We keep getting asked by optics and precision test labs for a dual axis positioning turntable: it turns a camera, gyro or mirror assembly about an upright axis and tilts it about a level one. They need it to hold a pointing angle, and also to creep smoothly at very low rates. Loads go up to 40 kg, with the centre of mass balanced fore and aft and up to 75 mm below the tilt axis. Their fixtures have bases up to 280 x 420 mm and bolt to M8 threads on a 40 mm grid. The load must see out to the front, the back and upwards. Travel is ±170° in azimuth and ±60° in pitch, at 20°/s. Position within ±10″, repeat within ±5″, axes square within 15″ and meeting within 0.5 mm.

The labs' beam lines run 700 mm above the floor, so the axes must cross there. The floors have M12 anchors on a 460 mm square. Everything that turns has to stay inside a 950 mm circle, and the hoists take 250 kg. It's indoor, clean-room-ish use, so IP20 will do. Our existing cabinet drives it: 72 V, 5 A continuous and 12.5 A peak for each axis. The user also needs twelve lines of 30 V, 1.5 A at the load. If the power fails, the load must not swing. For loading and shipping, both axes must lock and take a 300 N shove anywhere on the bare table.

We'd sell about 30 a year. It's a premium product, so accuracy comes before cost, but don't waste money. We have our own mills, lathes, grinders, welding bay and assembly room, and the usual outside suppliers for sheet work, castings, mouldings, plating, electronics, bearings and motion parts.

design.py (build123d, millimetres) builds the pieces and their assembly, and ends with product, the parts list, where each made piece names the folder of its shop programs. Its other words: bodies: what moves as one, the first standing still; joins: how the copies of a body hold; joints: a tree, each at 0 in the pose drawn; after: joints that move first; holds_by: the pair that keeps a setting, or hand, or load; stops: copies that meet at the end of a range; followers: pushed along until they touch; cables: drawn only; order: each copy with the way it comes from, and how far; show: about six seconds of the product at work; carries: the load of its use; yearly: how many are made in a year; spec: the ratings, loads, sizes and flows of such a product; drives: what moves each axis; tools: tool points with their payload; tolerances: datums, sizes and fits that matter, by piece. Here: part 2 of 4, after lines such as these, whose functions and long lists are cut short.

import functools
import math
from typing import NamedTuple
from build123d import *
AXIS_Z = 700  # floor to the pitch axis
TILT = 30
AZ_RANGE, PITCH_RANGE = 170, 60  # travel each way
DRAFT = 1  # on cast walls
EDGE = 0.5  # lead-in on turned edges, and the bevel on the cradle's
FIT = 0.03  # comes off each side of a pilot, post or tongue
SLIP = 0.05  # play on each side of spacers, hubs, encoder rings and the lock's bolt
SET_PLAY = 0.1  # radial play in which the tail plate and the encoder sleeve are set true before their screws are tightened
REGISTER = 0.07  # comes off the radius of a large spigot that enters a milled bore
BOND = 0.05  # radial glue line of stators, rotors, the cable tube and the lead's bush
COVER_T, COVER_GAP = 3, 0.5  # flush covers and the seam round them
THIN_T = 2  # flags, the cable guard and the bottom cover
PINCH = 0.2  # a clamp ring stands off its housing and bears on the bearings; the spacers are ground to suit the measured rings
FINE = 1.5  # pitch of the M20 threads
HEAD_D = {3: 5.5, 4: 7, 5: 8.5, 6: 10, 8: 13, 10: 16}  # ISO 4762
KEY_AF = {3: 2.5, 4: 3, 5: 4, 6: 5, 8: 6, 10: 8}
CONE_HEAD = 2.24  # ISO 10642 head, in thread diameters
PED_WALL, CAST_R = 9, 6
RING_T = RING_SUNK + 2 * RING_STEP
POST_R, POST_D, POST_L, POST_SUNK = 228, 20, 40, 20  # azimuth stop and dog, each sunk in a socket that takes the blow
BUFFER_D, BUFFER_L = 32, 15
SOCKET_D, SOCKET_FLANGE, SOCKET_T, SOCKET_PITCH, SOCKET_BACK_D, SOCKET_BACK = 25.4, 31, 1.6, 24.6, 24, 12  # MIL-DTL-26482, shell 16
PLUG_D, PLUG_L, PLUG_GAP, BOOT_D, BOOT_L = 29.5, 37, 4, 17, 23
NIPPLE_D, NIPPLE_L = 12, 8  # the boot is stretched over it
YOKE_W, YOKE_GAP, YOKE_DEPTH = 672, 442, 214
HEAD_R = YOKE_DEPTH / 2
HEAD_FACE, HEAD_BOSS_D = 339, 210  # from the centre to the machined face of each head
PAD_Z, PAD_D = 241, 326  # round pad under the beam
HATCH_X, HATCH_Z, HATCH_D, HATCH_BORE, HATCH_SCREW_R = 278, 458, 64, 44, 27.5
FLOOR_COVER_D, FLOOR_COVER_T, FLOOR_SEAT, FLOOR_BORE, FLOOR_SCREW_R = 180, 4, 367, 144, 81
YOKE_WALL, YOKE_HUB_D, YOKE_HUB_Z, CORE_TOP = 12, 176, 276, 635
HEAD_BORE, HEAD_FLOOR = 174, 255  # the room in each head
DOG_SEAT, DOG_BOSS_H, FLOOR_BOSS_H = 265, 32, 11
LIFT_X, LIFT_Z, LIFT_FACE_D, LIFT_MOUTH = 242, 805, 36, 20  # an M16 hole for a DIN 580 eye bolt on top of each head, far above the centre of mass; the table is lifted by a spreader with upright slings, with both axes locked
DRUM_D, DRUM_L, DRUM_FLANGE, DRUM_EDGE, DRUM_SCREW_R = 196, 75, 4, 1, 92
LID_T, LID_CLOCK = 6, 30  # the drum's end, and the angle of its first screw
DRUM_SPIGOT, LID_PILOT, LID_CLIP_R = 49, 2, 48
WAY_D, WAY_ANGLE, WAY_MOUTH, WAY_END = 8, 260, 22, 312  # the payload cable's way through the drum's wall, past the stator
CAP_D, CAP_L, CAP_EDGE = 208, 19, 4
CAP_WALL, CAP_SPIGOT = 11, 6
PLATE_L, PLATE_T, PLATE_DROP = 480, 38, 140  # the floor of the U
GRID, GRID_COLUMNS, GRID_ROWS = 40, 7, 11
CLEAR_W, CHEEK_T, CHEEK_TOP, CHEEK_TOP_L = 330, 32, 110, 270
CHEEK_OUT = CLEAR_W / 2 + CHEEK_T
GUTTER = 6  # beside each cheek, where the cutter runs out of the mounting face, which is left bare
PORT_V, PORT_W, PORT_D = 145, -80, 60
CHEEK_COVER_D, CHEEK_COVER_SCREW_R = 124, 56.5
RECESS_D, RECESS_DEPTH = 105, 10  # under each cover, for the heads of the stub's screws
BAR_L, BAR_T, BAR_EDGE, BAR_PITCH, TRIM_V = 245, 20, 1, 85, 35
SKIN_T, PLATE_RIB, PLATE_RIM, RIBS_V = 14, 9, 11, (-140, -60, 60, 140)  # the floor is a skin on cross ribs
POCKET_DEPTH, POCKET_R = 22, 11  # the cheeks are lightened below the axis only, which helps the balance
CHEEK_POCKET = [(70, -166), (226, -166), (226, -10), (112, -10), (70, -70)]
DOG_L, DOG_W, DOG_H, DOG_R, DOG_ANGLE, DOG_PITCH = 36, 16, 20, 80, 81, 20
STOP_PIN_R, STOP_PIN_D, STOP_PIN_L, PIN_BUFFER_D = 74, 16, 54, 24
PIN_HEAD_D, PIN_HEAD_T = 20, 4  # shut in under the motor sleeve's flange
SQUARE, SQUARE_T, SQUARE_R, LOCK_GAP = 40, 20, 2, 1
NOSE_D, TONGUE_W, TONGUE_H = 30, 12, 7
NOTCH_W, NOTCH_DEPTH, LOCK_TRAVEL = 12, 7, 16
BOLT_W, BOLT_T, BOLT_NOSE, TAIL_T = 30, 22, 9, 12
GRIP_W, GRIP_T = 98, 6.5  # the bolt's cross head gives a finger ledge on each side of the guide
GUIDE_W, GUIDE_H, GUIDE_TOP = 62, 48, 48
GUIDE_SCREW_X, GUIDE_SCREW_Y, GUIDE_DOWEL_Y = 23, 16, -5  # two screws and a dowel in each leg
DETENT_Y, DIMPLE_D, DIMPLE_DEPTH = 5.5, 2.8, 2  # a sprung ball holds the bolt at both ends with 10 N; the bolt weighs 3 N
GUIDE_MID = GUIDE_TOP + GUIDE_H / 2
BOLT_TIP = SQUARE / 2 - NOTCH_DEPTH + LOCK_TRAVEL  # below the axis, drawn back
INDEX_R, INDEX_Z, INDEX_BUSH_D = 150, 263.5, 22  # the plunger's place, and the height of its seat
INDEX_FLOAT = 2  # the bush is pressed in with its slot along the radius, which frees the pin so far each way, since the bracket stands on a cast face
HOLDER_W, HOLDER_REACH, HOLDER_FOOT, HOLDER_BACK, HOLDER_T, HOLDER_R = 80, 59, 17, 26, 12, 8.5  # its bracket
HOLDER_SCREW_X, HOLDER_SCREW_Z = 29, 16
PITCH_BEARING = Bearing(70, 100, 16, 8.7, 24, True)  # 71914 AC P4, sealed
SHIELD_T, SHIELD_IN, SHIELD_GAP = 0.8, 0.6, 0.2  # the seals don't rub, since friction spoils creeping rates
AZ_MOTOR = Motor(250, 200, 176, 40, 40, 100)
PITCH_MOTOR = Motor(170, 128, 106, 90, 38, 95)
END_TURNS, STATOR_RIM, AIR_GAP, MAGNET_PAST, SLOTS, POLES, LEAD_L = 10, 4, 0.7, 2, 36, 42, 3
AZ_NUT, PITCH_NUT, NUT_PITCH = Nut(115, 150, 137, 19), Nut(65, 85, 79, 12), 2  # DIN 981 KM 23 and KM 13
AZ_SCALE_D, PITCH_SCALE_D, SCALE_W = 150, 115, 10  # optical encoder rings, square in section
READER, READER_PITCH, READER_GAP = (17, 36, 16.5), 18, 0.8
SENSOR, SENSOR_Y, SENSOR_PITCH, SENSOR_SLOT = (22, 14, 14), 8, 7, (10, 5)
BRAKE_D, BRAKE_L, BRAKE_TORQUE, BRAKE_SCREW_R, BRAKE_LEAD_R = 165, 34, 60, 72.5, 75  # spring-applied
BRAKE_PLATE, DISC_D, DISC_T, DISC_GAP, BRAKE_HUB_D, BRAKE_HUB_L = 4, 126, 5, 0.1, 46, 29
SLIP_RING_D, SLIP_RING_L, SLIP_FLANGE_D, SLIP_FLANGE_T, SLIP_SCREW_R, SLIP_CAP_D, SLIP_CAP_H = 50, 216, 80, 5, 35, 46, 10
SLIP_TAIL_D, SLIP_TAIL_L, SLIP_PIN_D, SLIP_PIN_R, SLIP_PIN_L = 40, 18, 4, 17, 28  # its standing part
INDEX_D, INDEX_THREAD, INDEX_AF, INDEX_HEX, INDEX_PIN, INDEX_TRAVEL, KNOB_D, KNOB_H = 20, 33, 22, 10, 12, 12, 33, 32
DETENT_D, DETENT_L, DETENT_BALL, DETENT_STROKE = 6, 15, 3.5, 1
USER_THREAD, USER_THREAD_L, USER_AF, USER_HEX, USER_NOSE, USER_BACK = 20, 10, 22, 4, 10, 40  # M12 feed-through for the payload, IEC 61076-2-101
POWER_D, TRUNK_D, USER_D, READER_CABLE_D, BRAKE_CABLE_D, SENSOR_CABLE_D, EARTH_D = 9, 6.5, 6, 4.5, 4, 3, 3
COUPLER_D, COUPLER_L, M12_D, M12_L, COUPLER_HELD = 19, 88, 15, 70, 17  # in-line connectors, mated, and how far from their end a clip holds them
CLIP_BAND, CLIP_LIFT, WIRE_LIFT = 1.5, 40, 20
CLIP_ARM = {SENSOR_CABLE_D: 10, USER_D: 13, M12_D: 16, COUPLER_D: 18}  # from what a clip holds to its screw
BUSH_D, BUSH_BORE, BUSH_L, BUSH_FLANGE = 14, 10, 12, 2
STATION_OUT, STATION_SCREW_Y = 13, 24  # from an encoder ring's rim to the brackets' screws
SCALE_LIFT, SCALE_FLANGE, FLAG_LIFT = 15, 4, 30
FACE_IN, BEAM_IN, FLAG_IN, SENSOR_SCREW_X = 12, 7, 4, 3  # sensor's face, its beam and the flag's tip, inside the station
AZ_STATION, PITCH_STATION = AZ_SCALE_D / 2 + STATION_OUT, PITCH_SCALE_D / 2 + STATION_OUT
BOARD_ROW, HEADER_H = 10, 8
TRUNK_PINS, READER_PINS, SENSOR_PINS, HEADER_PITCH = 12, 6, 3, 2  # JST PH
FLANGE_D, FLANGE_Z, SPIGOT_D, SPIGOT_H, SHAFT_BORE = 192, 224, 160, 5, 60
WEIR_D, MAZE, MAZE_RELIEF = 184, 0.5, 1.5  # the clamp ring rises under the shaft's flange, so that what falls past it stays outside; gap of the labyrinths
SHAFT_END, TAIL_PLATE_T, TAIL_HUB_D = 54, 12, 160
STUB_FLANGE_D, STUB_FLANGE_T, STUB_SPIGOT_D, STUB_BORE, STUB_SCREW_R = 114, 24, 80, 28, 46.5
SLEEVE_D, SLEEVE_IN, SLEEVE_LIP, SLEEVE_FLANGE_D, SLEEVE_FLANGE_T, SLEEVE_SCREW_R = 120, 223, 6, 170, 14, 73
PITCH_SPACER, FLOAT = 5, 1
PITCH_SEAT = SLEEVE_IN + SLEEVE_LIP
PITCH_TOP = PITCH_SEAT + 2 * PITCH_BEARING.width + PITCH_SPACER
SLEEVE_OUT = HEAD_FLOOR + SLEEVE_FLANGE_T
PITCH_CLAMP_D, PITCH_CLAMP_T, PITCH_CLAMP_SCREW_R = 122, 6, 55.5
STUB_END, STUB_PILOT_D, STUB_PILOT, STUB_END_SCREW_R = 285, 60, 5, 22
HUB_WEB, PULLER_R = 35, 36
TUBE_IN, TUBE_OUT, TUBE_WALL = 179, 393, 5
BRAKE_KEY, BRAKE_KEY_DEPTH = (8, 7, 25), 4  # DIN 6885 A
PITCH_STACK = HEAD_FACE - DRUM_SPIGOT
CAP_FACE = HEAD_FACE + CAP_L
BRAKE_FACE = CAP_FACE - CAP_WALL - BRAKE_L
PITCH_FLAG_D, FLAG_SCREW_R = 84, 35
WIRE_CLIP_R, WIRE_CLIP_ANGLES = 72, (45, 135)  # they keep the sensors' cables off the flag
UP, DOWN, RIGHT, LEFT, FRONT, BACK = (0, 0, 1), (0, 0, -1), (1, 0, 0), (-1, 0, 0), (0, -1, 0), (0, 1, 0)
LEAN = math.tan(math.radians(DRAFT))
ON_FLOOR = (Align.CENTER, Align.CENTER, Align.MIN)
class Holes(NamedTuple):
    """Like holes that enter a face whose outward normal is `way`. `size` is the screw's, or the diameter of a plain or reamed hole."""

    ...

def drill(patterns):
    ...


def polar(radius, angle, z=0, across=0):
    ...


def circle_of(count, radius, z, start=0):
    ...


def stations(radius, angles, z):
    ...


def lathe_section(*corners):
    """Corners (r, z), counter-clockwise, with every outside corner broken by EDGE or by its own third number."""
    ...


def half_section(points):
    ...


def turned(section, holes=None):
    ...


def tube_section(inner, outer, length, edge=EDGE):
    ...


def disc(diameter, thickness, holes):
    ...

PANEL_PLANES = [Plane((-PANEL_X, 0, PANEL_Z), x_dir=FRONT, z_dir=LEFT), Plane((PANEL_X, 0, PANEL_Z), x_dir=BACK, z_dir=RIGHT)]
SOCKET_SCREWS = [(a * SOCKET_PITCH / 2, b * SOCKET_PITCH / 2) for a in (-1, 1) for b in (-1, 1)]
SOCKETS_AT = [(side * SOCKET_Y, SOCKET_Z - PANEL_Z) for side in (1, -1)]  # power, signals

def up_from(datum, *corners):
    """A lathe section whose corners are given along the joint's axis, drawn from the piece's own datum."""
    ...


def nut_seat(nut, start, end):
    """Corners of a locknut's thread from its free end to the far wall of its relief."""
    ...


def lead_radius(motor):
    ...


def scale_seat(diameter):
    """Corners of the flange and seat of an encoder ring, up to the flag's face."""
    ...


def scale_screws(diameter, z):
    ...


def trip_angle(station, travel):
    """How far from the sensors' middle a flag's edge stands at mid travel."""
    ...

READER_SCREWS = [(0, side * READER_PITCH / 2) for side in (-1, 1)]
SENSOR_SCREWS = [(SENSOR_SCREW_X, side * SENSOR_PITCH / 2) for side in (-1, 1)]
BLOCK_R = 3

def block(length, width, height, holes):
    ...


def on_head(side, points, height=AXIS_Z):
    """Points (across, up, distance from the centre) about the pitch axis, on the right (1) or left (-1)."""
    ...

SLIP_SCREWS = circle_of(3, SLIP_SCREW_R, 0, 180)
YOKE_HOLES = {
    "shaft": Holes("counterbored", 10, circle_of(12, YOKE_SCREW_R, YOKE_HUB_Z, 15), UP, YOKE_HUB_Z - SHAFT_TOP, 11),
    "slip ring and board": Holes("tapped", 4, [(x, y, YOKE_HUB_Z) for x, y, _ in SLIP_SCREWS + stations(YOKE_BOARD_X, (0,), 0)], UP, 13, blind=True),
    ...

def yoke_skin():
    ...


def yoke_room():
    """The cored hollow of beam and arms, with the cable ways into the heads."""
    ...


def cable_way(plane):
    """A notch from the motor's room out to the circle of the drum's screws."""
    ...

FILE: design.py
def make_yoke():  # the heads are milled one at a time from the pad, not line bored
    with BuildPart() as yoke:
        add(yoke_skin())
        add(yoke_room(), mode=Mode.SUBTRACT)
        with Locations((0, 0, AXIS_Z)):
            Cylinder(SLEEVE_D / 2, YOKE_W, rotation=(0, 90, 0), mode=Mode.SUBTRACT)
        for side in (-1, 1):
            with Locations(Plane((side * HEAD_FACE, 0, AXIS_Z), z_dir=(-side, 0, 0))):
                Cylinder(HEAD_BORE / 2, HEAD_FACE - HEAD_FLOOR, align=ON_FLOOR, mode=Mode.SUBTRACT)
                Cone(HEAD_BORE / 2 + EDGE, HEAD_BORE / 2, EDGE, align=ON_FLOOR, mode=Mode.SUBTRACT)
                with Locations((0, 0, HEAD_FACE - HEAD_FLOOR)):  # clears the radius under the sleeve's flange
                    Cone(SLEEVE_D / 2 + EDGE, SLEEVE_D / 2, EDGE, align=ON_FLOOR, mode=Mode.SUBTRACT)
            with Locations(*[Plane((x, side * HEAD_R, HATCH_Z), z_dir=(0, -side, 0)) for x in (-HATCH_X, HATCH_X)]):
                Cylinder(HATCH_D / 2 + COVER_GAP, COVER_T, align=ON_FLOOR, mode=Mode.SUBTRACT)
                Cylinder(HATCH_BORE / 2, YOKE_WALL, align=ON_FLOOR, mode=Mode.SUBTRACT)
            with Locations((side * LIFT_X, 0, LIFT_Z)):  # a flat for the eye bolt's collar
                Cylinder(LIFT_FACE_D / 2, YOKE_WALL, align=ON_FLOOR, mode=Mode.SUBTRACT)
        extrude(cable_way(Plane((-HEAD_FACE, 0, AXIS_Z), x_dir=FRONT, z_dir=LEFT)), amount=WAY_END - HEAD_FACE, mode=Mode.SUBTRACT)
        with Locations(*YOKE_HOLES["stop pin"].seats(-PIN_HEAD_T)):
            Cylinder(PIN_HEAD_D / 2, PIN_HEAD_T, align=ON_FLOOR, mode=Mode.SUBTRACT)
        with Locations((0, 0, PAD_Z)):
            Cylinder(SPIGOT_D / 2, SPIGOT_H, align=ON_FLOOR, mode=Mode.SUBTRACT)
            Cone(SPIGOT_D / 2 + EDGE, SPIGOT_D / 2, EDGE, align=ON_FLOOR, mode=Mode.SUBTRACT)
            Cylinder(SHAFT_BORE / 2, YOKE_HUB_Z - PAD_Z, align=ON_FLOOR, mode=Mode.SUBTRACT)
            with Locations((-POST_R, 0)):
                Cylinder(POST_D / 2, DOG_SEAT - PAD_Z, align=ON_FLOOR, mode=Mode.SUBTRACT)
        with Locations((0, 0, FLOOR_SEAT)):
            Cylinder(FLOOR_COVER_D / 2 + COVER_GAP, YOKE_WALL, align=ON_FLOOR, mode=Mode.SUBTRACT)
            Cylinder(FLOOR_BORE / 2, 4 * YOKE_WALL, mode=Mode.SUBTRACT)
        drill(YOKE_HOLES)
    return yoke.part


STOP_PIN_SECTION = lathe_section((0, 0), (STOP_PIN_D / 2 - FIT, 0, 1), (STOP_PIN_D / 2 - FIT, STOP_PIN_L - PIN_HEAD_T), (PIN_HEAD_D / 2 - 2 * SET_PLAY, STOP_PIN_L - PIN_HEAD_T),
                                 (PIN_HEAD_D / 2 - 2 * SET_PLAY, STOP_PIN_L - 2 * SET_PLAY), (0, STOP_PIN_L - 2 * SET_PLAY))


def make_stop_pin():
    return turned(STOP_PIN_SECTION)


HATCH_HOLES = {"screws": Holes("countersunk", 3, circle_of(4, HATCH_SCREW_R, COVER_T), UP, COVER_T)}
FLOOR_COVER_HOLES = {"screws": Holes("countersunk", 4, circle_of(4, FLOOR_SCREW_R, FLOOR_COVER_T, 70), UP, FLOOR_COVER_T)}


def make_arm_cover():
    return disc(HATCH_D, COVER_T, HATCH_HOLES)


def make_floor_cover():
    return disc(FLOOR_COVER_D, FLOOR_COVER_T, FLOOR_COVER_HOLES)


HOLDER_HOLES = {  # the bracket is drawn lying on its side, from the plunger's seat on the yoke's face
    "screws": Holes("clear", 8, [(HOLDER_T, HOLDER_SCREW_Z, HOLDER_W / 2 + side * HOLDER_SCREW_X) for side in (-1, 1)], RIGHT, HOLDER_T),
    "plunger": Holes("tapped", INDEX_D, [(INDEX_R - HEAD_R, 0, HOLDER_W / 2)], BACK, HOLDER_FOOT, fine=FINE),
}


def holder_outline():
    with BuildSketch() as outline:
        Polygon((0, -HOLDER_FOOT), (HOLDER_REACH, -HOLDER_FOOT), (HOLDER_REACH, 0), (HOLDER_T, 0), (HOLDER_T, HOLDER_BACK), (0, HOLDER_BACK), align=None)
        fillet(vertices().sort_by_distance((HOLDER_T, 0, 0))[0], HOLDER_R)
        fillet(vertices().group_by(Axis.X)[-1], BLOCK_R)
    return outline.sketch


def make_index_bracket():
    with BuildPart() as bracket:
        extrude(holder_outline(), amount=HOLDER_W)
        drill(HOLDER_HOLES)
    return bracket.part


STACK_END, DRUM_END, DRUM_BORE = PITCH_MOTOR.stack - DRUM_SPIGOT, DRUM_L - LID_T, PITCH_MOTOR.outside - 4
DRUM_SECTION = lathe_section(
    (PITCH_MOTOR.outside / 2 + BOND, -DRUM_SPIGOT), (HEAD_BORE / 2 - REGISTER, -DRUM_SPIGOT), (HEAD_BORE / 2 - REGISTER, 0), (HEAD_BOSS_D / 2, 0), (HEAD_BOSS_D / 2, DRUM_FLANGE), (DRUM_D / 2, DRUM_FLANGE),
    (DRUM_D / 2, DRUM_END), (DRUM_BORE / 2, DRUM_END), (DRUM_BORE / 2, STACK_END), (PITCH_MOTOR.outside / 2 + BOND, STACK_END))
DRUM_HOLES = {
    "screws": Holes("counterbored", 5, circle_of(6, DRUM_SCREW_R, DRUM_END), UP, DRUM_END, 12),
    "lid": Holes("tapped", 4, circle_of(6, DRUM_SCREW_R, DRUM_END, LID_CLOCK), UP, 12, blind=True),
    "cable": Holes("plain", WAY_D, [polar(DRUM_SCREW_R, WAY_ANGLE, DRUM_END)], UP, DRUM_END),
}


def make_motor_drum():
    with BuildPart() as drum:
        revolve(half_section(DRUM_SECTION), Axis.Z)
        extrude(cable_way(Plane.XY.offset(DRUM_END)), amount=-WAY_MOUTH, mode=Mode.SUBTRACT)
        drill(DRUM_HOLES)
    return drum.part


LID_SECTION = lathe_section((0, -LID_PILOT), (DRUM_BORE / 2 - REGISTER, -LID_PILOT), (DRUM_BORE / 2 - REGISTER, 0), (DRUM_D / 2, 0), (DRUM_D / 2, LID_T, DRUM_EDGE), (0, LID_T))
LID_HOLES = {"screws": Holes("countersunk", 4, circle_of(6, DRUM_SCREW_R, LID_T, LID_CLOCK), UP, LID_T),
             "clip": Holes("tapped", 5, [polar(LID_CLIP_R, WAY_ANGLE, LID_T, CLIP_ARM[USER_D])], UP, LID_T + LID_PILOT)}


def make_drum_lid():
    return turned(LID_SECTION, LID_HOLES)


GUIDE_SCREWS = [(a * GUIDE_SCREW_X, b * GUIDE_SCREW_Y) for a in (-1, 1) for b in (-1, 1)]
GUIDE_DOWELS = [(side * GUIDE_SCREW_X, GUIDE_DOWEL_Y) for side in (-1, 1)]
BRAKE_SCREWS = circle_of(4, BRAKE_SCREW_R, 0, 45)
CAP_SECTION = lathe_section((BRAKE_D / 2 + SLIP, -CAP_SPIGOT), (HEAD_BORE / 2 - REGISTER, -CAP_SPIGOT), (HEAD_BORE / 2 - REGISTER, 0), (CAP_D / 2, 0), (CAP_D / 2, CAP_L, CAP_EDGE),
                            (NOSE_D / 2 + MAZE, CAP_L), (NOSE_D / 2 + MAZE, CAP_L - CAP_WALL), (BRAKE_D / 2 + SLIP, CAP_L - CAP_WALL))
CAP_HOLES = {
    "screws": Holes("counterbored", 5, circle_of(6, DRUM_SCREW_R, CAP_L), UP, CAP_L, 6),
    "brake": Holes("counterbored", 5, [(x, y, CAP_L) for x, y, _ in BRAKE_SCREWS], UP, CAP_WALL, 5.5),
    "guide": Holes("tapped", 6, [(x, y - GUIDE_MID, CAP_L) for x, y in GUIDE_SCREWS], UP, 13, blind=True),
    "guide dowels": Holes("reamed", 8, [(x, y - GUIDE_MID, CAP_L) for x, y in GUIDE_DOWELS], UP, 8, blind=True),
}


def make_encoder_cap():
    return turned(CAP_SECTION, CAP_HOLES)


SQUARE_HOLES = {"screw": Holes("counterbored", 8, [(0, 0, SQUARE_T)], UP, SQUARE_T, 8.5)}
NOTCH_R = 2.2


def square_outline():
    with BuildSketch() as outline:
        RectangleRounded(SQUARE, SQUARE, SQUARE_R)
        with Locations((0, -SQUARE / 2)):
            RectangleRounded(NOTCH_W, 2 * NOTCH_DEPTH, NOTCH_R, mode=Mode.SUBTRACT)
        chamfer([v for v in outline.vertices() if abs(abs(v.X) - NOTCH_W / 2) + abs(v.Y + SQUARE / 2) < 0.01], EDGE)
    return outline.sketch


def make_lock_square():
    with BuildPart() as square:
        extrude(square_outline(), amount=SQUARE_T)
        Box(TONGUE_W, SQUARE, TONGUE_H, align=ON_FLOOR, mode=Mode.SUBTRACT)  # in line with the notch, so that its flanks take the bolt's thrust
        drill(SQUARE_HOLES)
    return square.part


def bolt_outline(radius=BLOCK_R + 0.2):
    nose, side, shoulder, tip, tail = NOTCH_W / 2 - SLIP, BOLT_W / 2 - SLIP, GUIDE_TOP - BOLT_TIP - BOLT_NOSE, GUIDE_TOP - BOLT_TIP, -GUIDE_H
    half = [(side, tail), (side, shoulder - GRIP_T), (GRIP_W / 2, shoulder - GRIP_T), (GRIP_W / 2, shoulder), (nose, shoulder), (nose, tip)]
    with BuildSketch() as outline:
        Polygon(*half, *[(-x, y) for x, y in reversed(half)], align=None)
        if radius:
            fillet(vertices(), radius)
    return outline.sketch


BOLT_HOLES = {"dimples": Holes("plain", DIMPLE_D / 2, [(BOLT_W / 2 - SLIP, DETENT_Y - GUIDE_H / 2 - travel, TAIL_T / 2) for travel in (0, LOCK_TRAVEL)], RIGHT, DIMPLE_DEPTH, blind=True, mouth=DIMPLE_D)}


def make_lock_bolt():
    with BuildPart() as bolt:
        extrude(bolt_outline(), amount=BOLT_T - SLIP)
        with Locations((0, 0, TAIL_T - 2 * SLIP)):
            Box(BOLT_W, GUIDE_H, BOLT_T, align=(Align.CENTER, Align.MAX, Align.MIN), mode=Mode.SUBTRACT)
        drill(BOLT_HOLES)
    return bolt.part


GUIDE_HOLES = {
    "screws": Holes("counterbored", 6, [(x, y, BOLT_T) for x, y in GUIDE_SCREWS], UP, BOLT_T, 7),
    "dowels": Holes("reamed", 8, [(x, y, 0) for x, y in GUIDE_DOWELS], DOWN, 13, blind=True),
    "detent": Holes("tapped", DETENT_D, [(GUIDE_W / 2, DETENT_Y, TAIL_T / 2)], RIGHT, (GUIDE_W - BOLT_W) / 2),
}


def make_lock_guide():
    with BuildPart() as guide:
        with BuildSketch():
            RectangleRounded(GUIDE_W, GUIDE_H, BLOCK_R)
        extrude(amount=BOLT_T)
        Box(BOLT_W, GUIDE_H, TAIL_T, align=ON_FLOOR, mode=Mode.SUBTRACT)
        drill(GUIDE_HOLES)
    return guide.part


# ================================================================ pitch cartridges
def sleeve_section(play, fit):
    """With play, the outer rings are free to follow the cradle's length. The lip closes round the stub to a labyrinth."""
    lip, seat = PITCH_BEARING.inner_land + MAZE, PITCH_SEAT - play
    return up_from(
        HEAD_FLOOR,
        (lip, SLEEVE_IN), (SLEEVE_D / 2 - fit, SLEEVE_IN, 1), (SLEEVE_D / 2 - fit, HEAD_FLOOR), (SLEEVE_FLANGE_D / 2, HEAD_FLOOR), (SLEEVE_FLANGE_D / 2, SLEEVE_OUT + play),
        (PITCH_BEARING.outside / 2, SLEEVE_OUT + play, 1), (PITCH_BEARING.outside / 2, seat), (PITCH_BEARING.outer_land, seat), (PITCH_BEARING.outer_land, seat - MAZE_RELIEF), (lip, seat - MAZE_RELIEF))


def sleeve_holes(play):
    face = SLEEVE_FLANGE_T + play
    return {"screws": Holes("counterbored", 8, circle_of(6, SLEEVE_SCREW_R, face), UP, face, 8 + play),
            "clamp": Holes("tapped", 4, circle_of(6, PITCH_CLAMP_SCREW_R, face, 30), UP, 9, blind=True)}


MOTOR_SLEEVE_SECTION, MOTOR_SLEEVE_HOLES = sleeve_section(FLOAT, FIT), sleeve_holes(FLOAT)  # a close fit keeps the rotor true in its stator
ENCODER_SLEEVE_SECTION = sleeve_section(0, SET_PLAY)
ENCODER_SLEEVE_HOLES = {**sleeve_holes(0), "brackets": Holes("tapped", 4, stations(PITCH_STATION, (0, 90, 180), SLEEVE_FLANGE_T), UP, SLEEVE_FLANGE_T),
                        "clips": Holes("tapped", 5, [polar(WIRE_CLIP_R, angle, SLEEVE_FLANGE_T) for angle in WIRE_CLIP_ANGLES], UP, SLEEVE_FLANGE_T),
                        # reamed through into the yoke once the axis is set square; drawn and programmed at their nominal place
                        "dowels": Holes("reamed", 6, circle_of(2, SLEEVE_SCREW_R, SLEEVE_FLANGE_T, 30), UP, SLEEVE_FLANGE_T)}


def make_motor_sleeve():
    return turned(MOTOR_SLEEVE_SECTION, MOTOR_SLEEVE_HOLES)


def make_encoder_sleeve():
    return turned(ENCODER_SLEEVE_SECTION, ENCODER_SLEEVE_HOLES)


PITCH_CLAMP_SECTION = up_from(SLEEVE_OUT, (PITCH_BEARING.outer_land, PITCH_TOP - PINCH, 0.3), (PITCH_BEARING.outside / 2 - SLIP, PITCH_TOP - PINCH, 0.3), (PITCH_BEARING.outside / 2 - SLIP, SLEEVE_OUT),
                              (PITCH_CLAMP_D / 2, SLEEVE_OUT), (PITCH_CLAMP_D / 2, SLEEVE_OUT + PITCH_CLAMP_T), (PITCH_BEARING.outer_land, SLEEVE_OUT + PITCH_CLAMP_T))
PITCH_CLAMP_HOLES = {"screws": Holes("clear", 4, circle_of(6, PITCH_CLAMP_SCREW_R, PITCH_CLAMP_T, 30), UP, PITCH_CLAMP_T)}
PITCH_INNER_SECTION = tube_section(PITCH_BEARING.bore / 2 + SLIP, PITCH_BEARING.inner_land + 1, PITCH_SPACER)
PITCH_OUTER_SECTION = tube_section(PITCH_BEARING.outer_land - 2, PITCH_BEARING.outside / 2 - SLIP, PITCH_SPACER)


def make_pitch_clamp_ring():
    return turned(PITCH_CLAMP_SECTION, PITCH_CLAMP_HOLES)


def make_pitch_inner_spacer():
    return turned(PITCH_INNER_SECTION)


def make_pitch_outer_spacer():
    return turned(PITCH_OUTER_SECTION)


STUB_THREAD_END = STUB_END - STUB_PILOT - 1
STUB_SECTION = up_from(
    CHEEK_OUT,
    (STUB_BORE / 2, CHEEK_OUT - SPIGOT_H + 0.5), (STUB_SPIGOT_D / 2 - SLIP, CHEEK_OUT - SPIGOT_H + 0.5, 1), (STUB_SPIGOT_D / 2 - SLIP, CHEEK_OUT), (STUB_FLANGE_D / 2, CHEEK_OUT), (STUB_FLANGE_D / 2, CHEEK_OUT + STUB_FLANGE_T),
    (PITCH_BEARING.inner_land, CHEEK_OUT + STUB_FLANGE_T), (PITCH_BEARING.inner_land, PITCH_SEAT), (PITCH_BEARING.seat_r, PITCH_SEAT), (PITCH_BEARING.seat_r, PITCH_TOP - 2, 1),
    *reversed(nut_seat(PITCH_NUT, STUB_THREAD_END, PITCH_TOP - 2)), (STUB_PILOT_D / 2 - FIT, STUB_THREAD_END), (STUB_PILOT_D / 2 - FIT, STUB_END), (STUB_BORE / 2, STUB_END))
STUB_HOLES = {
    "cheek": Holes("tapped", 6, circle_of(8, STUB_SCREW_R, 0, 22.5), DOWN, 16, blind=True),
    "cheek dowel": Holes("reamed", 6, [(0, STUB_SCREW_R, 0)], DOWN, 10, blind=True),
    "hub": Holes("tapped", 6, circle_of(6, STUB_END_SCREW_R, STUB_END - CHEEK_OUT), UP, 15, blind=True),
    "hub dowel": Holes("reamed", 5, [(0, STUB_END_SCREW_R, STUB_END - CHEEK_OUT)], UP, 8, blind=True),
}


def make_stub_shaft():
    return turned(STUB_SECTION, STUB_HOLES)


TUBE_HOLES = {"socket": Holes("tapped", USER_THREAD, [(0, 0, 0)], DOWN, USER_THREAD_L + 3, blind=True, fine=FINE)}


def make_cable_tube():  # leads the payload's cable through the motor, shuts dirt out of it, and guides the rotor into its stator
    bore, outside, length = STUB_BORE / 2 - TUBE_WALL, STUB_BORE / 2 - BOND, TUBE_OUT - TUBE_IN
    return turned(lathe_section((bore, 0, 0), (outside, 0), (outside, length), (bore, length, 0)), TUBE_HOLES)


ROTOR_START = PITCH_STACK - MAGNET_PAST
ROTOR_END = PITCH_STACK + PITCH_MOTOR.stack + MAGNET_PAST
PITCH_ROTOR_HUB_SECTION = up_from(
    STUB_END,
    (STUB_PILOT_D / 2, STUB_END - STUB_PILOT), (STUB_PILOT_D / 2 + 10, STUB_END - STUB_PILOT), (STUB_PILOT_D / 2 + 10, ROTOR_START - 5), (PITCH_MOTOR.bore / 2 + 5, ROTOR_START - 5), (PITCH_MOTOR.bore / 2 + 5, ROTOR_START),
    (PITCH_MOTOR.bore / 2 - BOND, ROTOR_START), (PITCH_MOTOR.bore / 2 - BOND, ROTOR_END, 1), (PITCH_MOTOR.bore / 2 - 8, ROTOR_END), (PITCH_MOTOR.bore / 2 - 8, STUB_END + HUB_WEB),
    (STUB_BORE / 2, STUB_END + HUB_WEB), (STUB_BORE / 2, STUB_END, 1), (STUB_PILOT_D / 2, STUB_END))
PITCH_ROTOR_HUB_HOLES = {
    "screws": Holes("clear", 6, circle_of(6, STUB_END_SCREW_R, 0), DOWN, HUB_WEB),
    "dowel": Holes("reamed", 5, [(0, STUB_END_SCREW_R, 0)], DOWN, 9, blind=True),
    "puller": Holes("tapped", 8, circle_of(2, PULLER_R, HUB_WEB, 90), UP, 16, blind=True),  # a bridge with two studs lets the rotor in against its magnets' pull, and draws it out
}


def make_pitch_rotor_hub():
    return turned(PITCH_ROTOR_HUB_SECTION, PITCH_ROTOR_HUB_HOLES)


HUB_FACE, NOSE_END = STUB_END - SLEEVE_OUT, CAP_FACE + LOCK_GAP - SLEEVE_OUT
TONGUE_TOP, TONGUE_END, TONGUE_CUT = NOSE_END + TONGUE_H - 0.5, SQUARE / 2 - NOTCH_DEPTH - 0.5, NOSE_END - LOCK_GAP - 0.5
PITCH_HUB_SECTION = lathe_section((0, HUB_FACE + 1), (STUB_BORE / 2, HUB_FACE + 1), (STUB_BORE / 2, HUB_FACE), (STUB_PILOT_D / 2, HUB_FACE), (STUB_PILOT_D / 2, HUB_FACE - STUB_PILOT), *scale_seat(PITCH_SCALE_D),
                                  (NOSE_D / 2 - FIT, FLAG_LIFT), (NOSE_D / 2 - FIT, TONGUE_TOP), (0, TONGUE_TOP))
NOSE_KEYWAY = Plane((NOSE_D / 2 - BRAKE_KEY_DEPTH, 0, BRAKE_FACE + BRAKE_HUB_L / 2 - SLEEVE_OUT), x_dir=UP, z_dir=RIGHT)
PITCH_FLAG_SCREWS = circle_of(3, FLAG_SCREW_R, 0, 90)
PITCH_HUB_HOLES = {
    "screws": Holes("counterbored", 6, circle_of(6, STUB_END_SCREW_R, FLAG_LIFT), UP, FLAG_LIFT - HUB_FACE, 7),
    "flag": Holes("tapped", 3, [(x, y, FLAG_LIFT) for x, y, _ in PITCH_FLAG_SCREWS], UP, 8, blind=True),
    "square": Holes("tapped", 8, [(0, 0, TONGUE_TOP)], UP, 23, blind=True),
    "dowel": Holes("reamed", 5, [(0, STUB_END_SCREW_R, HUB_FACE)], DOWN, 9, blind=True),
    "scale": Holes("tapped", 3, scale_screws(PITCH_SCALE_D, SCALE_LIFT - SCALE_FLANGE), DOWN, SCALE_FLANGE),
}


def make_pitch_encoder_hub():
    with BuildPart() as hub:
        revolve(half_section(PITCH_HUB_SECTION), Axis.Z)
        with Locations(*[(side * (TONGUE_W / 2 - FIT + NOSE_D / 2), 0, NOSE_END) for side in (-1, 1)]):
            Box(NOSE_D, NOSE_D, TONGUE_H, align=ON_FLOOR, mode=Mode.SUBTRACT)  # leaves the tongue that drives the lock square
        with Locations((0, -TONGUE_END, TONGUE_CUT)):
            Box(NOSE_D, NOSE_D, 2 * TONGUE_H, align=(Align.CENTER, Align.MAX, Align.MIN), mode=Mode.SUBTRACT)  # room for the bolt's tip
        with BuildSketch(NOSE_KEYWAY):
            SlotOverall(BRAKE_KEY[2], BRAKE_KEY[0])
        extrude(amount=BRAKE_KEY[1], mode=Mode.SUBTRACT)
        drill(PITCH_HUB_HOLES)
    return hub.part


PITCH_FLAG_HOLES = {"screws": Holes("clear", 3, [(x, y, THIN_T) for x, y, _ in PITCH_FLAG_SCREWS], UP, THIN_T),
                    "nose": Holes("plain", 2 * STUB_END_SCREW_R + 12, [(0, 0, THIN_T)], UP, THIN_T)}


def make_pitch_flag():
    edge, tip = trip_angle(PITCH_STATION, PITCH_RANGE), PITCH_STATION - FLAG_IN
    with BuildPart() as flag:
        with BuildSketch():
            Circle(tip)
            Polygon((0, 0), *[polar(3 * tip, 90 + k * edge)[:2] for k in (-1, 0, 1)], align=None, mode=Mode.SUBTRACT)
            Polygon((0, 0), *[polar(3 * tip, 270 + k * (168 - edge))[:2] for k in (-1, 0, 1)], align=None, mode=Mode.SUBTRACT)
            Circle(PITCH_FLAG_D / 2)
            fillet([v for v in vertices() if abs(v.Y) > 1], 1.5)
        extrude(amount=THIN_T)
        drill(PITCH_FLAG_HOLES)
    return flag.part


# ================================================================ cradle
CHEEK_MID, UNDERSIDE = CLEAR_W / 2 + CHEEK_T / 2, -PLATE_DROP - PLATE_T
DOG_ANGLES = (270 - DOG_ANGLE, 270 + DOG_ANGLE)
CHEEKS = {"left": -1, "right": 1}
CRADLE_HOLES = {
    "payload": Holes("tapped", 8, [((i - GRID_COLUMNS // 2) * GRID, (j - GRID_ROWS // 2) * GRID, -PLATE_DROP) for i in range(GRID_COLUMNS) for j in range(GRID_ROWS)], UP, SKIN_T),
    "bars": Holes("tapped", 8, [(side * CHEEK_MID, k * BAR_PITCH, CHEEK_TOP) for side in (-1, 1) for k in (-1, 0, 1)], UP, 17, blind=True),
    "dogs": Holes("tapped", 6, on_head(-1, [polar(DOG_R + k * DOG_PITCH / 2, angle, CHEEK_OUT) for angle in DOG_ANGLES for k in (-1, 1)], 0), LEFT, 15, blind=True),
    "dog dowels": Holes("reamed", 8, on_head(-1, [polar(DOG_R, angle, CHEEK_OUT) for angle in DOG_ANGLES], 0), LEFT, 13, blind=True),
    **{f"{name} stub": Holes("clear", 6, on_head(side, circle_of(8, STUB_SCREW_R, CHEEK_OUT, 22.5), 0), (side, 0, 0), CHEEK_T - RECESS_DEPTH) for name, side in CHEEKS.items()},
    **{f"{name} dowel": Holes("reamed", 6, [(side * CHEEK_OUT, 0, STUB_SCREW_R)], (side, 0, 0), 11, blind=True) for name, side in CHEEKS.items()},
    **{f"{name} cover": Holes("tapped", 3, on_head(side, circle_of(4, CHEEK_COVER_SCREW_R, CLEAR_W / 2 + COVER_T, 45), 0), (-side, 0, 0), 8, blind=True) for name, side in CHEEKS.items()},
}


def cheek_face(side):
    return Plane((side * CHEEK_OUT, 0, 0), x_dir=(0, side, 0), z_dir=(side, 0, 0))

def cradle_outline(stock=0):
    """The cradle from the side; its ends have draft from the parting, which lies on the axis."""
    half = [*[(PLATE_L / 2 + (w + PLATE_DROP) * LEAN, w) for w in (UNDERSIDE - stock, 0)], (CHEEK_TOP_L / 2, CHEEK_TOP)]
    with BuildSketch(Plane.YZ) as outline:
        Polygon(*half, *[(-v, w) for v, w in reversed(half)], align=None)
    return outline.sketch


def cradle_room(stock=0):
    """The room between the cheeks, from the end."""
    with BuildSketch(Plane.XZ) as room:
        with Locations((0, stock - PLATE_DROP)):
            Rectangle(CLEAR_W, 2 * (PLATE_DROP + CHEEK_TOP), align=(Align.CENTER, Align.MIN))
        with Locations(*[(side * (CLEAR_W - GUTTER) / 2, GUTTER / 2 - PLATE_DROP) for side in (-1, 1)]):
            SlotOverall(2 * GUTTER, GUTTER, rotation=90)
    return room.sketch


def rib_pockets(stock=0):
    """The cast pockets between the ribs under the floor."""
    walls = [PLATE_RIM - PLATE_L / 2, *[v + side * PLATE_RIB / 2 for v in RIBS_V for side in (-1, 1)], PLATE_L / 2 - PLATE_RIM]
    with BuildPart() as pockets:
        with BuildSketch(Plane.XY.offset(UNDERSIDE)) as plan:
            for v0, v1 in zip(walls[::2], walls[1::2]):
                with Locations((0, (v0 + v1) / 2)):
                    RectangleRounded(CLEAR_W - 2 * GUTTER, v1 - v0, POCKET_R)
        extrude(amount=PLATE_T - SKIN_T, taper=2 * DRAFT)
        fillet(pockets.edges().group_by(Axis.Z)[-1], CAST_R - 2)
        if stock:
            extrude(plan.sketch, amount=stock, dir=DOWN, taper=-2 * DRAFT)
    return pockets.part


def cheek_pockets(side):
    with BuildSketch(cheek_face(side)) as pockets:
        Polygon(*CHEEK_POCKET, align=None)
        fillet(vertices(), POCKET_R)
        mirror(about=Plane.YZ)
    return pockets.sketch


def break_edge(start, end, *sides):
    """Bevels a straight, square edge by EDGE; `sides` are the outward normals of its two faces."""
    start, end = Vector(start), Vector(end)
    out = (Vector(sides[0]).normalized() + Vector(sides[1]).normalized()).normalized()
    with Locations(Plane((start + end) * 0.5 - out * (EDGE / math.sqrt(2)), x_dir=end - start, z_dir=out)):
        Box((end - start).length + EDGE, 4 * EDGE, 2 * EDGE, align=ON_FLOOR, mode=Mode.SUBTRACT)


def break_room_edges():
    """Bevels the mounting face and the inner rims of the cheeks, where hands and fixtures pass."""
    lip, end = CLEAR_W / 2 - GUTTER, PLATE_L / 2
    rim = [(end + LEAN, 1 - PLATE_DROP), (end + PLATE_DROP * LEAN, 0), (CHEEK_TOP_L / 2, CHEEK_TOP)]  # starts just over the gutter
    rim += [(-v, w) for v, w in reversed(rim)]
    for side in (-1, 1):
        break_edge((-lip, side * end, -PLATE_DROP), (lip, side * end, -PLATE_DROP), (0, side, 0), UP)
        break_edge((side * lip, -end, -PLATE_DROP), (side * lip, end, -PLATE_DROP), (side, 0, 0), UP)
        for (v0, w0), (v1, w1) in zip(rim, rim[1:]):
            break_edge((side * CLEAR_W / 2, v0, w0), (side * CLEAR_W / 2, v1, w1), (-side, 0, 0), (0, w1 - w0, v0 - v1))


def make_cradle():
    with BuildPart() as cradle:
        extrude(cradle_outline(), amount=CHEEK_OUT, both=True)
        chamfer(cradle.edges().filter_by(Axis.X).group_by(Axis.Z)[0], EDGE)
        chamfer([*cradle.edges().group_by(Axis.X)[0], *cradle.edges().group_by(Axis.X)[-1]], EDGE)
        extrude(cradle_room(), amount=PLATE_L, both=True, mode=Mode.SUBTRACT)
        break_room_edges()
        add(rib_pockets(), mode=Mode.SUBTRACT)
        for side in CHEEKS.values():
            extrude(cheek_pockets(side), amount=POCKET_DEPTH, dir=(-side, 0, 0), mode=Mode.SUBTRACT)
            with Locations(cheek_face(side).offset(-CHEEK_T)):
                Cylinder(STUB_SPIGOT_D / 2, CHEEK_T, align=ON_FLOOR, mode=Mode.SUBTRACT)
                Cylinder(RECESS_D / 2, RECESS_DEPTH, align=ON_FLOOR, mode=Mode.SUBTRACT)
                Cylinder(CHEEK_COVER_D / 2 + COVER_GAP / 2, COVER_T, align=ON_FLOOR, mode=Mode.SUBTRACT)
                with Locations((-PORT_V, PORT_W), (PORT_V, PORT_W)):
                    Cylinder(PORT_D / 2, CHEEK_T, align=ON_FLOOR, mode=Mode.SUBTRACT)
            with Locations(cheek_face(side).offset(-EDGE)):
                Cone(STUB_SPIGOT_D / 2, STUB_SPIGOT_D / 2 + EDGE, EDGE, align=ON_FLOOR, mode=Mode.SUBTRACT)
        drill(CRADLE_HOLES)
    return cradle.part


CHEEK_COVER_HOLES = {"screws": Holes("countersunk", 3, circle_of(4, CHEEK_COVER_SCREW_R, COVER_T, 45), UP, COVER_T)}
PORTED_COVER_HOLES = {**CHEEK_COVER_HOLES, "port": Holes("plain", STUB_BORE, [(0, 0, COVER_T)], UP, COVER_T)}


def make_right_cheek_cover():
    return disc(CHEEK_COVER_D, COVER_T, CHEEK_COVER_HOLES)


def make_left_cheek_cover():
    return disc(CHEEK_COVER_D, COVER_T, PORTED_COVER_HOLES)


BAR_HOLES = {"screws": Holes("counterbored", 8, [(k * BAR_PITCH, 0, BAR_T) for k in (-1, 0, 1)], UP, BAR_T, 9),
             "trim weights": Holes("tapped", 6, [(side * TRIM_V, 0, BAR_T) for side in (-1, 1)], UP, BAR_T)}


def make_top_bar():
    with BuildPart() as bar:
        Box(BAR_L, CHEEK_T, BAR_T, align=ON_FLOOR)
        chamfer(bar.edges().filter_by(Axis.Z, reverse=True), BAR_EDGE)
        drill(BAR_HOLES)
    return bar.part


DOG_HOLES = {"screws": Holes("counterbored", 6, [(side * DOG_PITCH / 2, 0, DOG_H) for side in (-1, 1)], UP, DOG_H, 7),
             "dowel": Holes("reamed", 8, [(0, 0, 0)], DOWN, 11, blind=True)}  # takes the blow


def make_pitch_dog():
    return block(DOG_L, DOG_W, DOG_H, DOG_HOLES)


# ================================================================ bought parts
def hex_key(across_flats, top, depth):
    with BuildSketch(Plane.XY.offset(top - depth)) as key:
        RegularPolygon(across_flats / 2, 6, major_radius=False)
    return key.sketch


def shank(d, length):
    tip = min(0.12 * d, 0.6)
    return [(0, -length), (d / 2 - tip, -length), (d / 2, tip - length)]


@functools.cache
def make_screw(standard, d, length):
    if standard == "ISO4762":
        head, top, key, depth = [(d / 2, 0), (HEAD_D[d] / 2, 0), (HEAD_D[d] / 2, 0.9 * d), (0.45 * HEAD_D[d], d)], d, KEY_AF[d], 0.55 * d
    elif standard == "ISO10642":
        head, top, key, depth = [(d / 2, (1 - CONE_HEAD) * d / 2), (CONE_HEAD * d / 2, 0)], 0, 0.62 * d, 0.44 * d
    else:  # ISO 7380
        head, top, key, depth = [(d / 2, 0), (0.95 * d, 0), (0.95 * d, 0.08 * d), (0.86 * d, 0.22 * d), (0.4 * d, 0.55 * d)], 0.55 * d, 0.6 * d, 0.33 * d
    with BuildPart() as screw:
        revolve(half_section([*shank(d, length), *head, (0, top)]), Axis.Z)
        extrude(hex_key(key, top, depth), amount=depth, mode=Mode.SUBTRACT)
    return screw.part


@functools.cache
def make_dowel(d, length):
    return turned(lathe_section((0, 0), (d / 2, 0, d / 10), (d / 2, length, d / 10), (0, length)))


def make_nut(d, across_flats, height):
    with BuildPart() as nut:
        extrude(hex_key(across_flats, 0, 0), amount=height)
        Hole(d / 2)
    return nut.part


STANDOFF_STUD = 8


def make_standoff(d, length):
    with BuildPart() as standoff:
        extrude(hex_key(d + 3, 0, 0), amount=length)
        revolve(half_section([*shank(d, STANDOFF_STUD), (d / 2, 0), (0, 0)]), Axis.Z)
        with Locations((0, 0, length)):
            Hole(d / 2, STANDOFF_STUD)
    return standoff.part


def race(bearing, inner, outer, relieved=False, sealed=False):
    with BuildPart() as ring:
        with BuildSketch(Plane.XZ):
            Polygon(*tube_section(inner, outer, bearing.width, 0.6), align=None)
            with Locations((bearing.pitch_r, bearing.width / 2)):
                Circle(0.52 * bearing.ball, mode=Mode.SUBTRACT)
                if relieved:  # the low shoulder of an angular contact ring
                    Rectangle(0.9 * bearing.ball, bearing.width / 2, align=(Align.CENTER, Align.MIN), mode=Mode.SUBTRACT)
            if sealed:
                with Locations(*[(bearing.pitch_r - 0.3 * bearing.ball + SHIELD_GAP, z) for z in (SHIELD_IN, bearing.width - SHIELD_IN - SHIELD_T)]):
                    Rectangle(0.8 * bearing.ball, SHIELD_T, align=(Align.MIN, Align.MIN))
        revolve(axis=Axis.Z)
    return ring.part


def make_outer_ring(bearing):
    return race(bearing, bearing.pitch_r + 0.3 * bearing.ball, bearing.outside / 2, bearing.angular, sealed=True)


def make_inner_ring(bearing):
    return race(bearing, bearing.bore / 2, bearing.pitch_r - 0.3 * bearing.ball)


def make_balls(bearing):
    with BuildPart() as balls:
        with BuildSketch(Plane.XZ):  # the cage
            with Locations((bearing.pitch_r, bearing.width / 2 + 0.2 * bearing.ball)):
                Rectangle(0.35 * bearing.ball, 0.8 * bearing.ball)
        revolve(axis=Axis.Z)
        with Locations((0, 0, bearing.width / 2)), PolarLocations(bearing.pitch_r, bearing.balls):
            Sphere(bearing.ball / 2)
    return balls.part


def make_stator(motor):
    with BuildPart() as stack:
        with BuildSketch():
            Circle(motor.outside / 2)
            Circle(motor.gap_d / 2, mode=Mode.SUBTRACT)
            with PolarLocations(motor.gap_d / 2, SLOTS, 180 / SLOTS):
                Rectangle(3, 2, mode=Mode.SUBTRACT)  # slot mouths
        extrude(amount=motor.stack)
    return stack.part


AZ_LEAD = Plane((lead_radius(AZ_MOTOR), 0, -END_TURNS - LEAD_L), z_dir=DOWN).location  # along the axis
PITCH_LEAD = Plane((lead_radius(PITCH_MOTOR), -LEAD_L, -END_TURNS - POWER_D / 2), x_dir=UP, z_dir=FRONT).location  # along a tangent, inside the stator's outline, so that it passes the head's bore


def make_windings(motor, lead, lying=False):
    inner, outer = motor.gap_d / 2 + 2, motor.outside / 2 - STATOR_RIM
    with BuildPart() as windings:
        for z in (-END_TURNS, motor.stack):
            revolve(half_section([(r, z + h) for r, h in tube_section(inner, outer, END_TURNS, 2)]), Axis.Z)
        with Locations((0, 0, -END_TURNS), (0, 0, motor.stack + END_TURNS)), PolarLocations(lead_radius(motor), SLOTS, 180 / SLOTS):
            Box(outer - inner + 2, 1.5, END_TURNS, mode=Mode.SUBTRACT)  # between the coils
        with Locations(lead):
            if lying:  # potted onto the face of the end turns
                Box(POWER_D, POWER_D, LEAD_L + 1, align=(Align.CENTER, Align.CENTER, Align.MAX))
            else:
                Cylinder(POWER_D / 2, LEAD_L + 1, align=(Align.CENTER, Align.CENTER, Align.MAX))
    return windings.part


def make_rotor(motor):
    outer = motor.gap_d / 2 - AIR_GAP
    with BuildPart() as rotor:
        with BuildSketch(Plane.XY.offset(-MAGNET_PAST)):
            Circle(outer)
            Circle(motor.bore / 2, mode=Mode.SUBTRACT)
            with PolarLocations(outer, POLES):
                Rectangle(8, 1, mode=Mode.SUBTRACT)  # between the magnets
        extrude(amount=motor.stack + 2 * MAGNET_PAST)
    return rotor.part


BRAKE_HOLES = {"cap": Holes("tapped", 5, [(x, y, BRAKE_L) for x, y, _ in BRAKE_SCREWS], UP, 13, blind=True)}


def make_brake_body():
    bore, room, armature = BRAKE_HUB_D / 2 + 1, DISC_D / 2 + 1, BRAKE_PLATE + DISC_T + 2 * DISC_GAP
    return turned(lathe_section((bore, 0), (BRAKE_D / 2, 0), (BRAKE_D / 2, BRAKE_L), (bore, BRAKE_L), (bore, armature), (room, armature), (room, BRAKE_PLATE), (bore, BRAKE_PLATE)), BRAKE_HOLES)


def make_brake_disc():
    hub, near, far = BRAKE_HUB_D / 2, BRAKE_PLATE + DISC_GAP, BRAKE_PLATE + DISC_GAP + DISC_T
    with BuildPart() as rotor:
        revolve(half_section(lathe_section((NOSE_D / 2, 0), (hub, 0), (hub, near), (DISC_D / 2, near), (DISC_D / 2, far), (hub, far), (hub, BRAKE_HUB_L), (NOSE_D / 2, BRAKE_HUB_L))), Axis.Z)
        Box(NOSE_D / 2 - BRAKE_KEY_DEPTH + BRAKE_KEY[1] + 0.3, BRAKE_KEY[0], BRAKE_HUB_L, align=(Align.MIN, Align.CENTER, Align.MIN), mode=Mode.SUBTRACT)
    return rotor.part


SLIP_HOLES = {"screws": Holes("clear", 4, [(x, y, SLIP_FLANGE_T) for x, y, _ in SLIP_SCREWS], UP, SLIP_FLANGE_T)}
SLIP_END = -SLIP_RING_L - SLIP_TAIL_L


def slip_core(gap=0):
    """Corners of the standing part inside the case: a neck, and the drum that carries the rings."""
    neck, drum, foot = 10 + gap, 16 + gap, 10 - SLIP_RING_L - gap
    return [(neck, -SLIP_RING_L - MAZE), (neck, foot), (drum, foot), (drum, gap - MAZE), (0, gap - MAZE)]


def make_slip_ring_case():
    pilot = SHAFT_BORE / 2 - REGISTER
    return turned(lathe_section((SLIP_RING_D / 2, -SLIP_RING_L, 1), (SLIP_RING_D / 2, -4), (pilot, -4), (pilot, 0), (SLIP_FLANGE_D / 2, 0), (SLIP_FLANGE_D / 2, SLIP_FLANGE_T),
                                (SLIP_CAP_D / 2, SLIP_FLANGE_T), (SLIP_CAP_D / 2, SLIP_CAP_H), (0, SLIP_CAP_H), *[(r, max(z, -SLIP_RING_L), 0) for r, z in reversed(slip_core(SLIP))]), SLIP_HOLES)


def make_slip_ring_core():
    with BuildPart() as core:
        revolve(half_section(lathe_section((0, SLIP_END), (SLIP_TAIL_D / 2, SLIP_END), (SLIP_TAIL_D / 2, -SLIP_RING_L - MAZE), *slip_core())), Axis.Z)
        with Locations((SLIP_PIN_R, 0, SLIP_END - SLIP_PIN_L)):
            Cylinder(SLIP_PIN_D / 2, SLIP_PIN_L, align=ON_FLOOR)
        chamfer(core.edges().group_by(Axis.Z)[0], EDGE)
    return core.part


def make_index_body():
    with BuildPart() as body:
        revolve(half_section([*shank(INDEX_D, INDEX_THREAD), (INDEX_D / 2, 0), (0, 0)]), Axis.Z)
        extrude(hex_key(INDEX_AF, 0, 0), amount=INDEX_HEX)
        Hole(INDEX_PIN / 2 + FIT)
    return body.part


def make_index_pin():
    tip, knob, pin = -INDEX_THREAD - INDEX_TRAVEL, KNOB_D / 2, INDEX_PIN / 2
    return turned(lathe_section((0, tip), (pin, tip, 1), (pin, INDEX_HEX), (0.6 * knob, INDEX_HEX), (0.6 * knob, INDEX_HEX + 0.35 * KNOB_H), (knob, INDEX_HEX + 0.6 * KNOB_H, 1),
                                (knob, INDEX_HEX + KNOB_H, 5), (0, INDEX_HEX + KNOB_H)))


def make_index_bush():
    with BuildPart() as bush:
        Cylinder(INDEX_BUSH_D / 2 + FIT / 2, RING_T, align=ON_FLOOR)
        with BuildSketch():
            SlotCenterToCenter(2 * INDEX_FLOAT, INDEX_PIN + 2 * SLIP, rotation=90)
        extrude(amount=RING_T, mode=Mode.SUBTRACT)
        chamfer(bush.edges().filter_by(Plane.XY), EDGE)
    return bush.part


def make_detent_body():
    with BuildPart() as body:
        revolve(half_section(lathe_section((0, -DETENT_L), (DETENT_D / 2, -DETENT_L), (DETENT_D / 2, 0), (0, 0))), Axis.Z)
        Hole(DETENT_BALL / 2 + SLIP, 0.6 * DETENT_L)
        extrude(hex_key(DETENT_D / 2, -DETENT_L, 0), amount=0.4 * DETENT_D, mode=Mode.SUBTRACT)
    return body.part


def make_detent_ball():
    with BuildPart() as ball:
        Sphere(DETENT_BALL / 2)
    return ball.part


def make_payload_socket():  # with the cable's plug on its back
    front = USER_HEX + USER_NOSE
    with BuildPart() as socket:
        revolve(half_section(lathe_section((0, -USER_BACK), (M12_D / 2, -USER_BACK, 2), (M12_D / 2, -USER_THREAD_L), (USER_THREAD / 2, -USER_THREAD_L), (USER_THREAD / 2, 0, 0), (M12_D / 2, 0), (M12_D / 2, front),
                                           (6, front), (6, USER_HEX + 2), (4, USER_HEX + 2), (4, front - 1), (0, front - 1))), Axis.Z)
        extrude(hex_key(USER_AF, 0, 0), amount=USER_HEX)
        with Locations(*circle_of(9, 2.9, front), *circle_of(3, 1.1, front)):
            Hole(0.35, 6)
    return socket.part


def make_locknut(nut):
    with BuildPart() as ring:
        revolve(half_section(lathe_section((nut.thread / 2, 0), (nut.outside / 2, 0, (nut.outside - nut.face) / 2), (nut.outside / 2, nut.height), (nut.thread / 2, nut.height))), Axis.Z)
        with PolarLocations(nut.outside / 2, 4):
            Box(0.4 * (nut.outside - nut.thread) - 2, 0.6 * nut.height, nut.height, align=ON_FLOOR, mode=Mode.SUBTRACT)
    return ring.part


def scale_holes(diameter):
    return {"screws": Holes("counterbored", 3, scale_screws(diameter, SCALE_W), UP, SCALE_W, 4)}


def make_scale(diameter):
    return turned(tube_section(diameter / 2 - SCALE_W, diameter / 2, SCALE_W), scale_holes(diameter))


READER_HOLES = {"screws": Holes("clear", 3, [(x, y, READER[2]) for x, y in READER_SCREWS], UP, READER[2])}
SENSOR_HOLES = {"screws": Holes("clear", 3, [(x, y, SENSOR[2]) for x, y in SENSOR_SCREWS], UP, SENSOR[2])}
FROM_FACE = (Align.MIN, Align.CENTER, Align.MIN)


def make_read_head():
    with BuildPart() as head:
        with Locations((READER_GAP - STATION_OUT, 0)):
            Box(*READER, align=FROM_FACE)
        chamfer(head.edges().filter_by(Axis.Z), 1)
        drill(READER_HOLES)
    return head.part


def make_limit_sensor():
    with BuildPart() as sensor:
        with Locations((-FACE_IN, 0)):
            Box(*SENSOR, align=FROM_FACE)
        with Locations((-FACE_IN, 0, (SENSOR[2] - SENSOR_SLOT[1]) / 2)):
            Box(SENSOR_SLOT[0], SENSOR[1], SENSOR_SLOT[1], align=FROM_FACE, mode=Mode.SUBTRACT)
        drill(SENSOR_HOLES)
    return sensor.part


def make_header(pins):
    with BuildPart() as header:
        Box(4.5, HEADER_PITCH * (pins + 1), HEADER_H - 2, align=ON_FLOOR)
        Box(3.6, HEADER_PITCH * pins + 1, HEADER_H, align=ON_FLOOR)  # its plug
        with Locations((-2, 0)):
            Box(1.4, HEADER_PITCH * (pins - 2), HEADER_H, align=ON_FLOOR)  # the key
    return header.part


def make_key(width, height, length):
    with BuildPart() as key:
        with BuildSketch():
            SlotOverall(length, width)
        extrude(amount=height)
    return key.part


def make_buffer(bore, outside):
    return turned(tube_section(bore / 2, outside / 2, BUFFER_L, 1))


def make_lead_bush():
    return turned(lathe_section((BUSH_BORE / 2, -BUSH_L), (BUSH_D / 2 - BOND, -BUSH_L), (BUSH_D / 2 - BOND, 0), (BUSH_D / 2 + 2, 0), (BUSH_D / 2 + 2, BUSH_FLANGE), (BUSH_BORE / 2, BUSH_FLANGE, 1)))


def make_coupler(diameter, length):
    body, tail, mate = diameter / 2, diameter / 2 - 2, length / 2
    return turned(lathe_section((0, 0), (tail, 0, 1), (tail, 6), (body, 6), (body, mate - 1), (tail, mate - 1), (tail, mate + 1), (body, mate + 1), (body, length - 6), (tail, length - 6),
                                (tail, length, 1), (0, length)))


def make_clip(cable):
    with BuildPart() as clip:
        with BuildSketch(Plane.XZ):
            Rectangle(CLIP_ARM[cable] + 6, 2 * CLIP_BAND, align=(Align.MIN, Align.MIN))
            with Locations((0, cable / 2 + CLIP_BAND)):
                Circle(cable / 2 + CLIP_BAND)
                Circle(cable / 2 + 0.05, mode=Mode.SUBTRACT)
        extrude(amount=6, both=True)
        with Locations((CLIP_ARM[cable], 0)):
            Hole(2.65)
    return clip.part


SOCKET_HOLES = {"screws": Holes("clear", 3, [(x, y, SOCKET_T) for x, y in SOCKET_SCREWS], UP, SOCKET_T)}
COUPLING_L = 8.5


def make_socket(*rings):
    """Each ring of contacts is a count and a radius."""
    with BuildPart() as socket:
        with BuildSketch():
            RectangleRounded(SOCKET_FLANGE, SOCKET_FLANGE, 3)
        extrude(amount=SOCKET_T)
        Cylinder(SOCKET_D / 2, PLUG_GAP + COUPLING_L, align=ON_FLOOR)
        with Locations((0, 0, -SOCKET_BACK)):
            Cylinder(SOCKET_BACK_D / 2, SOCKET_BACK, align=ON_FLOOR)
        with Locations(*[at for count, radius in rings for at in circle_of(count, radius, PLUG_GAP + COUPLING_L)]):
            Hole(0.7, 6)
        drill(SOCKET_HOLES)
    return socket.part


def make_plug():
    with BuildPart() as plug:
        revolve(half_section(lathe_section((SOCKET_D / 2, 0), (PLUG_D / 2, 0, 1), (PLUG_D / 2, 14, 1), (PLUG_D / 2 - 1.5, 14), (PLUG_D / 2 - 1.5, 17), (PLUG_D / 2, 17, 1), (PLUG_D / 2, 27, 1.5),
                                           (BOOT_D / 2 + 2, 27), (BOOT_D / 2 + 2, PLUG_L, 1), (NIPPLE_D / 2, PLUG_L), (NIPPLE_D / 2, PLUG_L + NIPPLE_L), (0, PLUG_L + NIPPLE_L),
                                           (0, COUPLING_L), (SOCKET_D / 2, COUPLING_L))), Axis.Z)
        with Locations((0, 0, 7)), PolarLocations(PLUG_D / 2, 12):
            Box(1.4, 2, 9, mode=Mode.SUBTRACT)  # grips on the coupling ring
    return plug.part


def make_boot():
    return turned(lathe_section((0, NIPPLE_L), (NIPPLE_D / 2 - 0.1, NIPPLE_L), (NIPPLE_D / 2 - 0.1, 0), (BOOT_D / 2, 0, 0), (BOOT_D / 2 - 0.5, BOOT_L, 1), (0, BOOT_L)))


TAG_T, TAG_L, TAG_BARREL = 1, 18, 4.4


def make_earth_tag():
    with BuildPart() as tag:
        with BuildSketch():
            Circle(5)
            Rectangle(3, TAG_L, align=(Align.CENTER, Align.MIN))
            Circle(2.65, mode=Mode.SUBTRACT)
        extrude(amount=TAG_T)
        with Locations(Plane((0, TAG_L, TAG_BARREL / 2 + 0.2), z_dir=FRONT)):
            Cylinder(TAG_BARREL / 2, 9, align=ON_FLOOR)
    return tag.part


# ================================================================ where every copy stands
def up(distance):
    return Pos(0, 0, distance)


def station(face, radius, angle):
    return face * Rot(0, 0, angle) * Pos(radius, 0, 0)


def post(x, y, z, heading, way):
    """A clip's standoff; its y is the way that the coupler points."""
    return Plane((x, y, z), x_dir=Vector(polar(1, heading)).cross(Vector(way)), z_dir=way).location


def held(seat, d, side):
    """A clip on one side of its seat, and the coupler in it."""
    return seat * Rot(0, 0, 90 + 90 * side) * Pos(-CLIP_ARM[d], 0), seat * Plane((side * CLIP_ARM[d], -COUPLER_HELD, d / 2 + CLIP_BAND), z_dir=BACK).location


FLIP = Rot(180, 0, 0)
SIDES = [Plane((0, 0, 0), x_dir=FRONT, z_dir=LEFT).location, Plane((0, 0, 0), x_dir=BACK, z_dir=RIGHT).location]  # z outward, y up
CRADLE = up(AXIS_Z) * Rot(TILT, 0, 0)
HEADS = LEFT_HEAD, RIGHT_HEAD = [up(AXIS_Z) * side for side in SIDES]
STUBS = LEFT_STUB, RIGHT_STUB = [CRADLE * side for side in SIDES]
PANEL, HATCH = (plane.location for plane in PANEL_PLANES)
UNDER = up(SHAFT_END) * FLIP  # the azimuth encoder's mounting face
ENCODER_FACE, ENCODER_HUB = RIGHT_HEAD * up(SLEEVE_OUT), RIGHT_STUB * up(SLEEVE_OUT)
SOCKETS = [PANEL * Pos(x, y, COVER_T) for x, y in SOCKETS_AT]
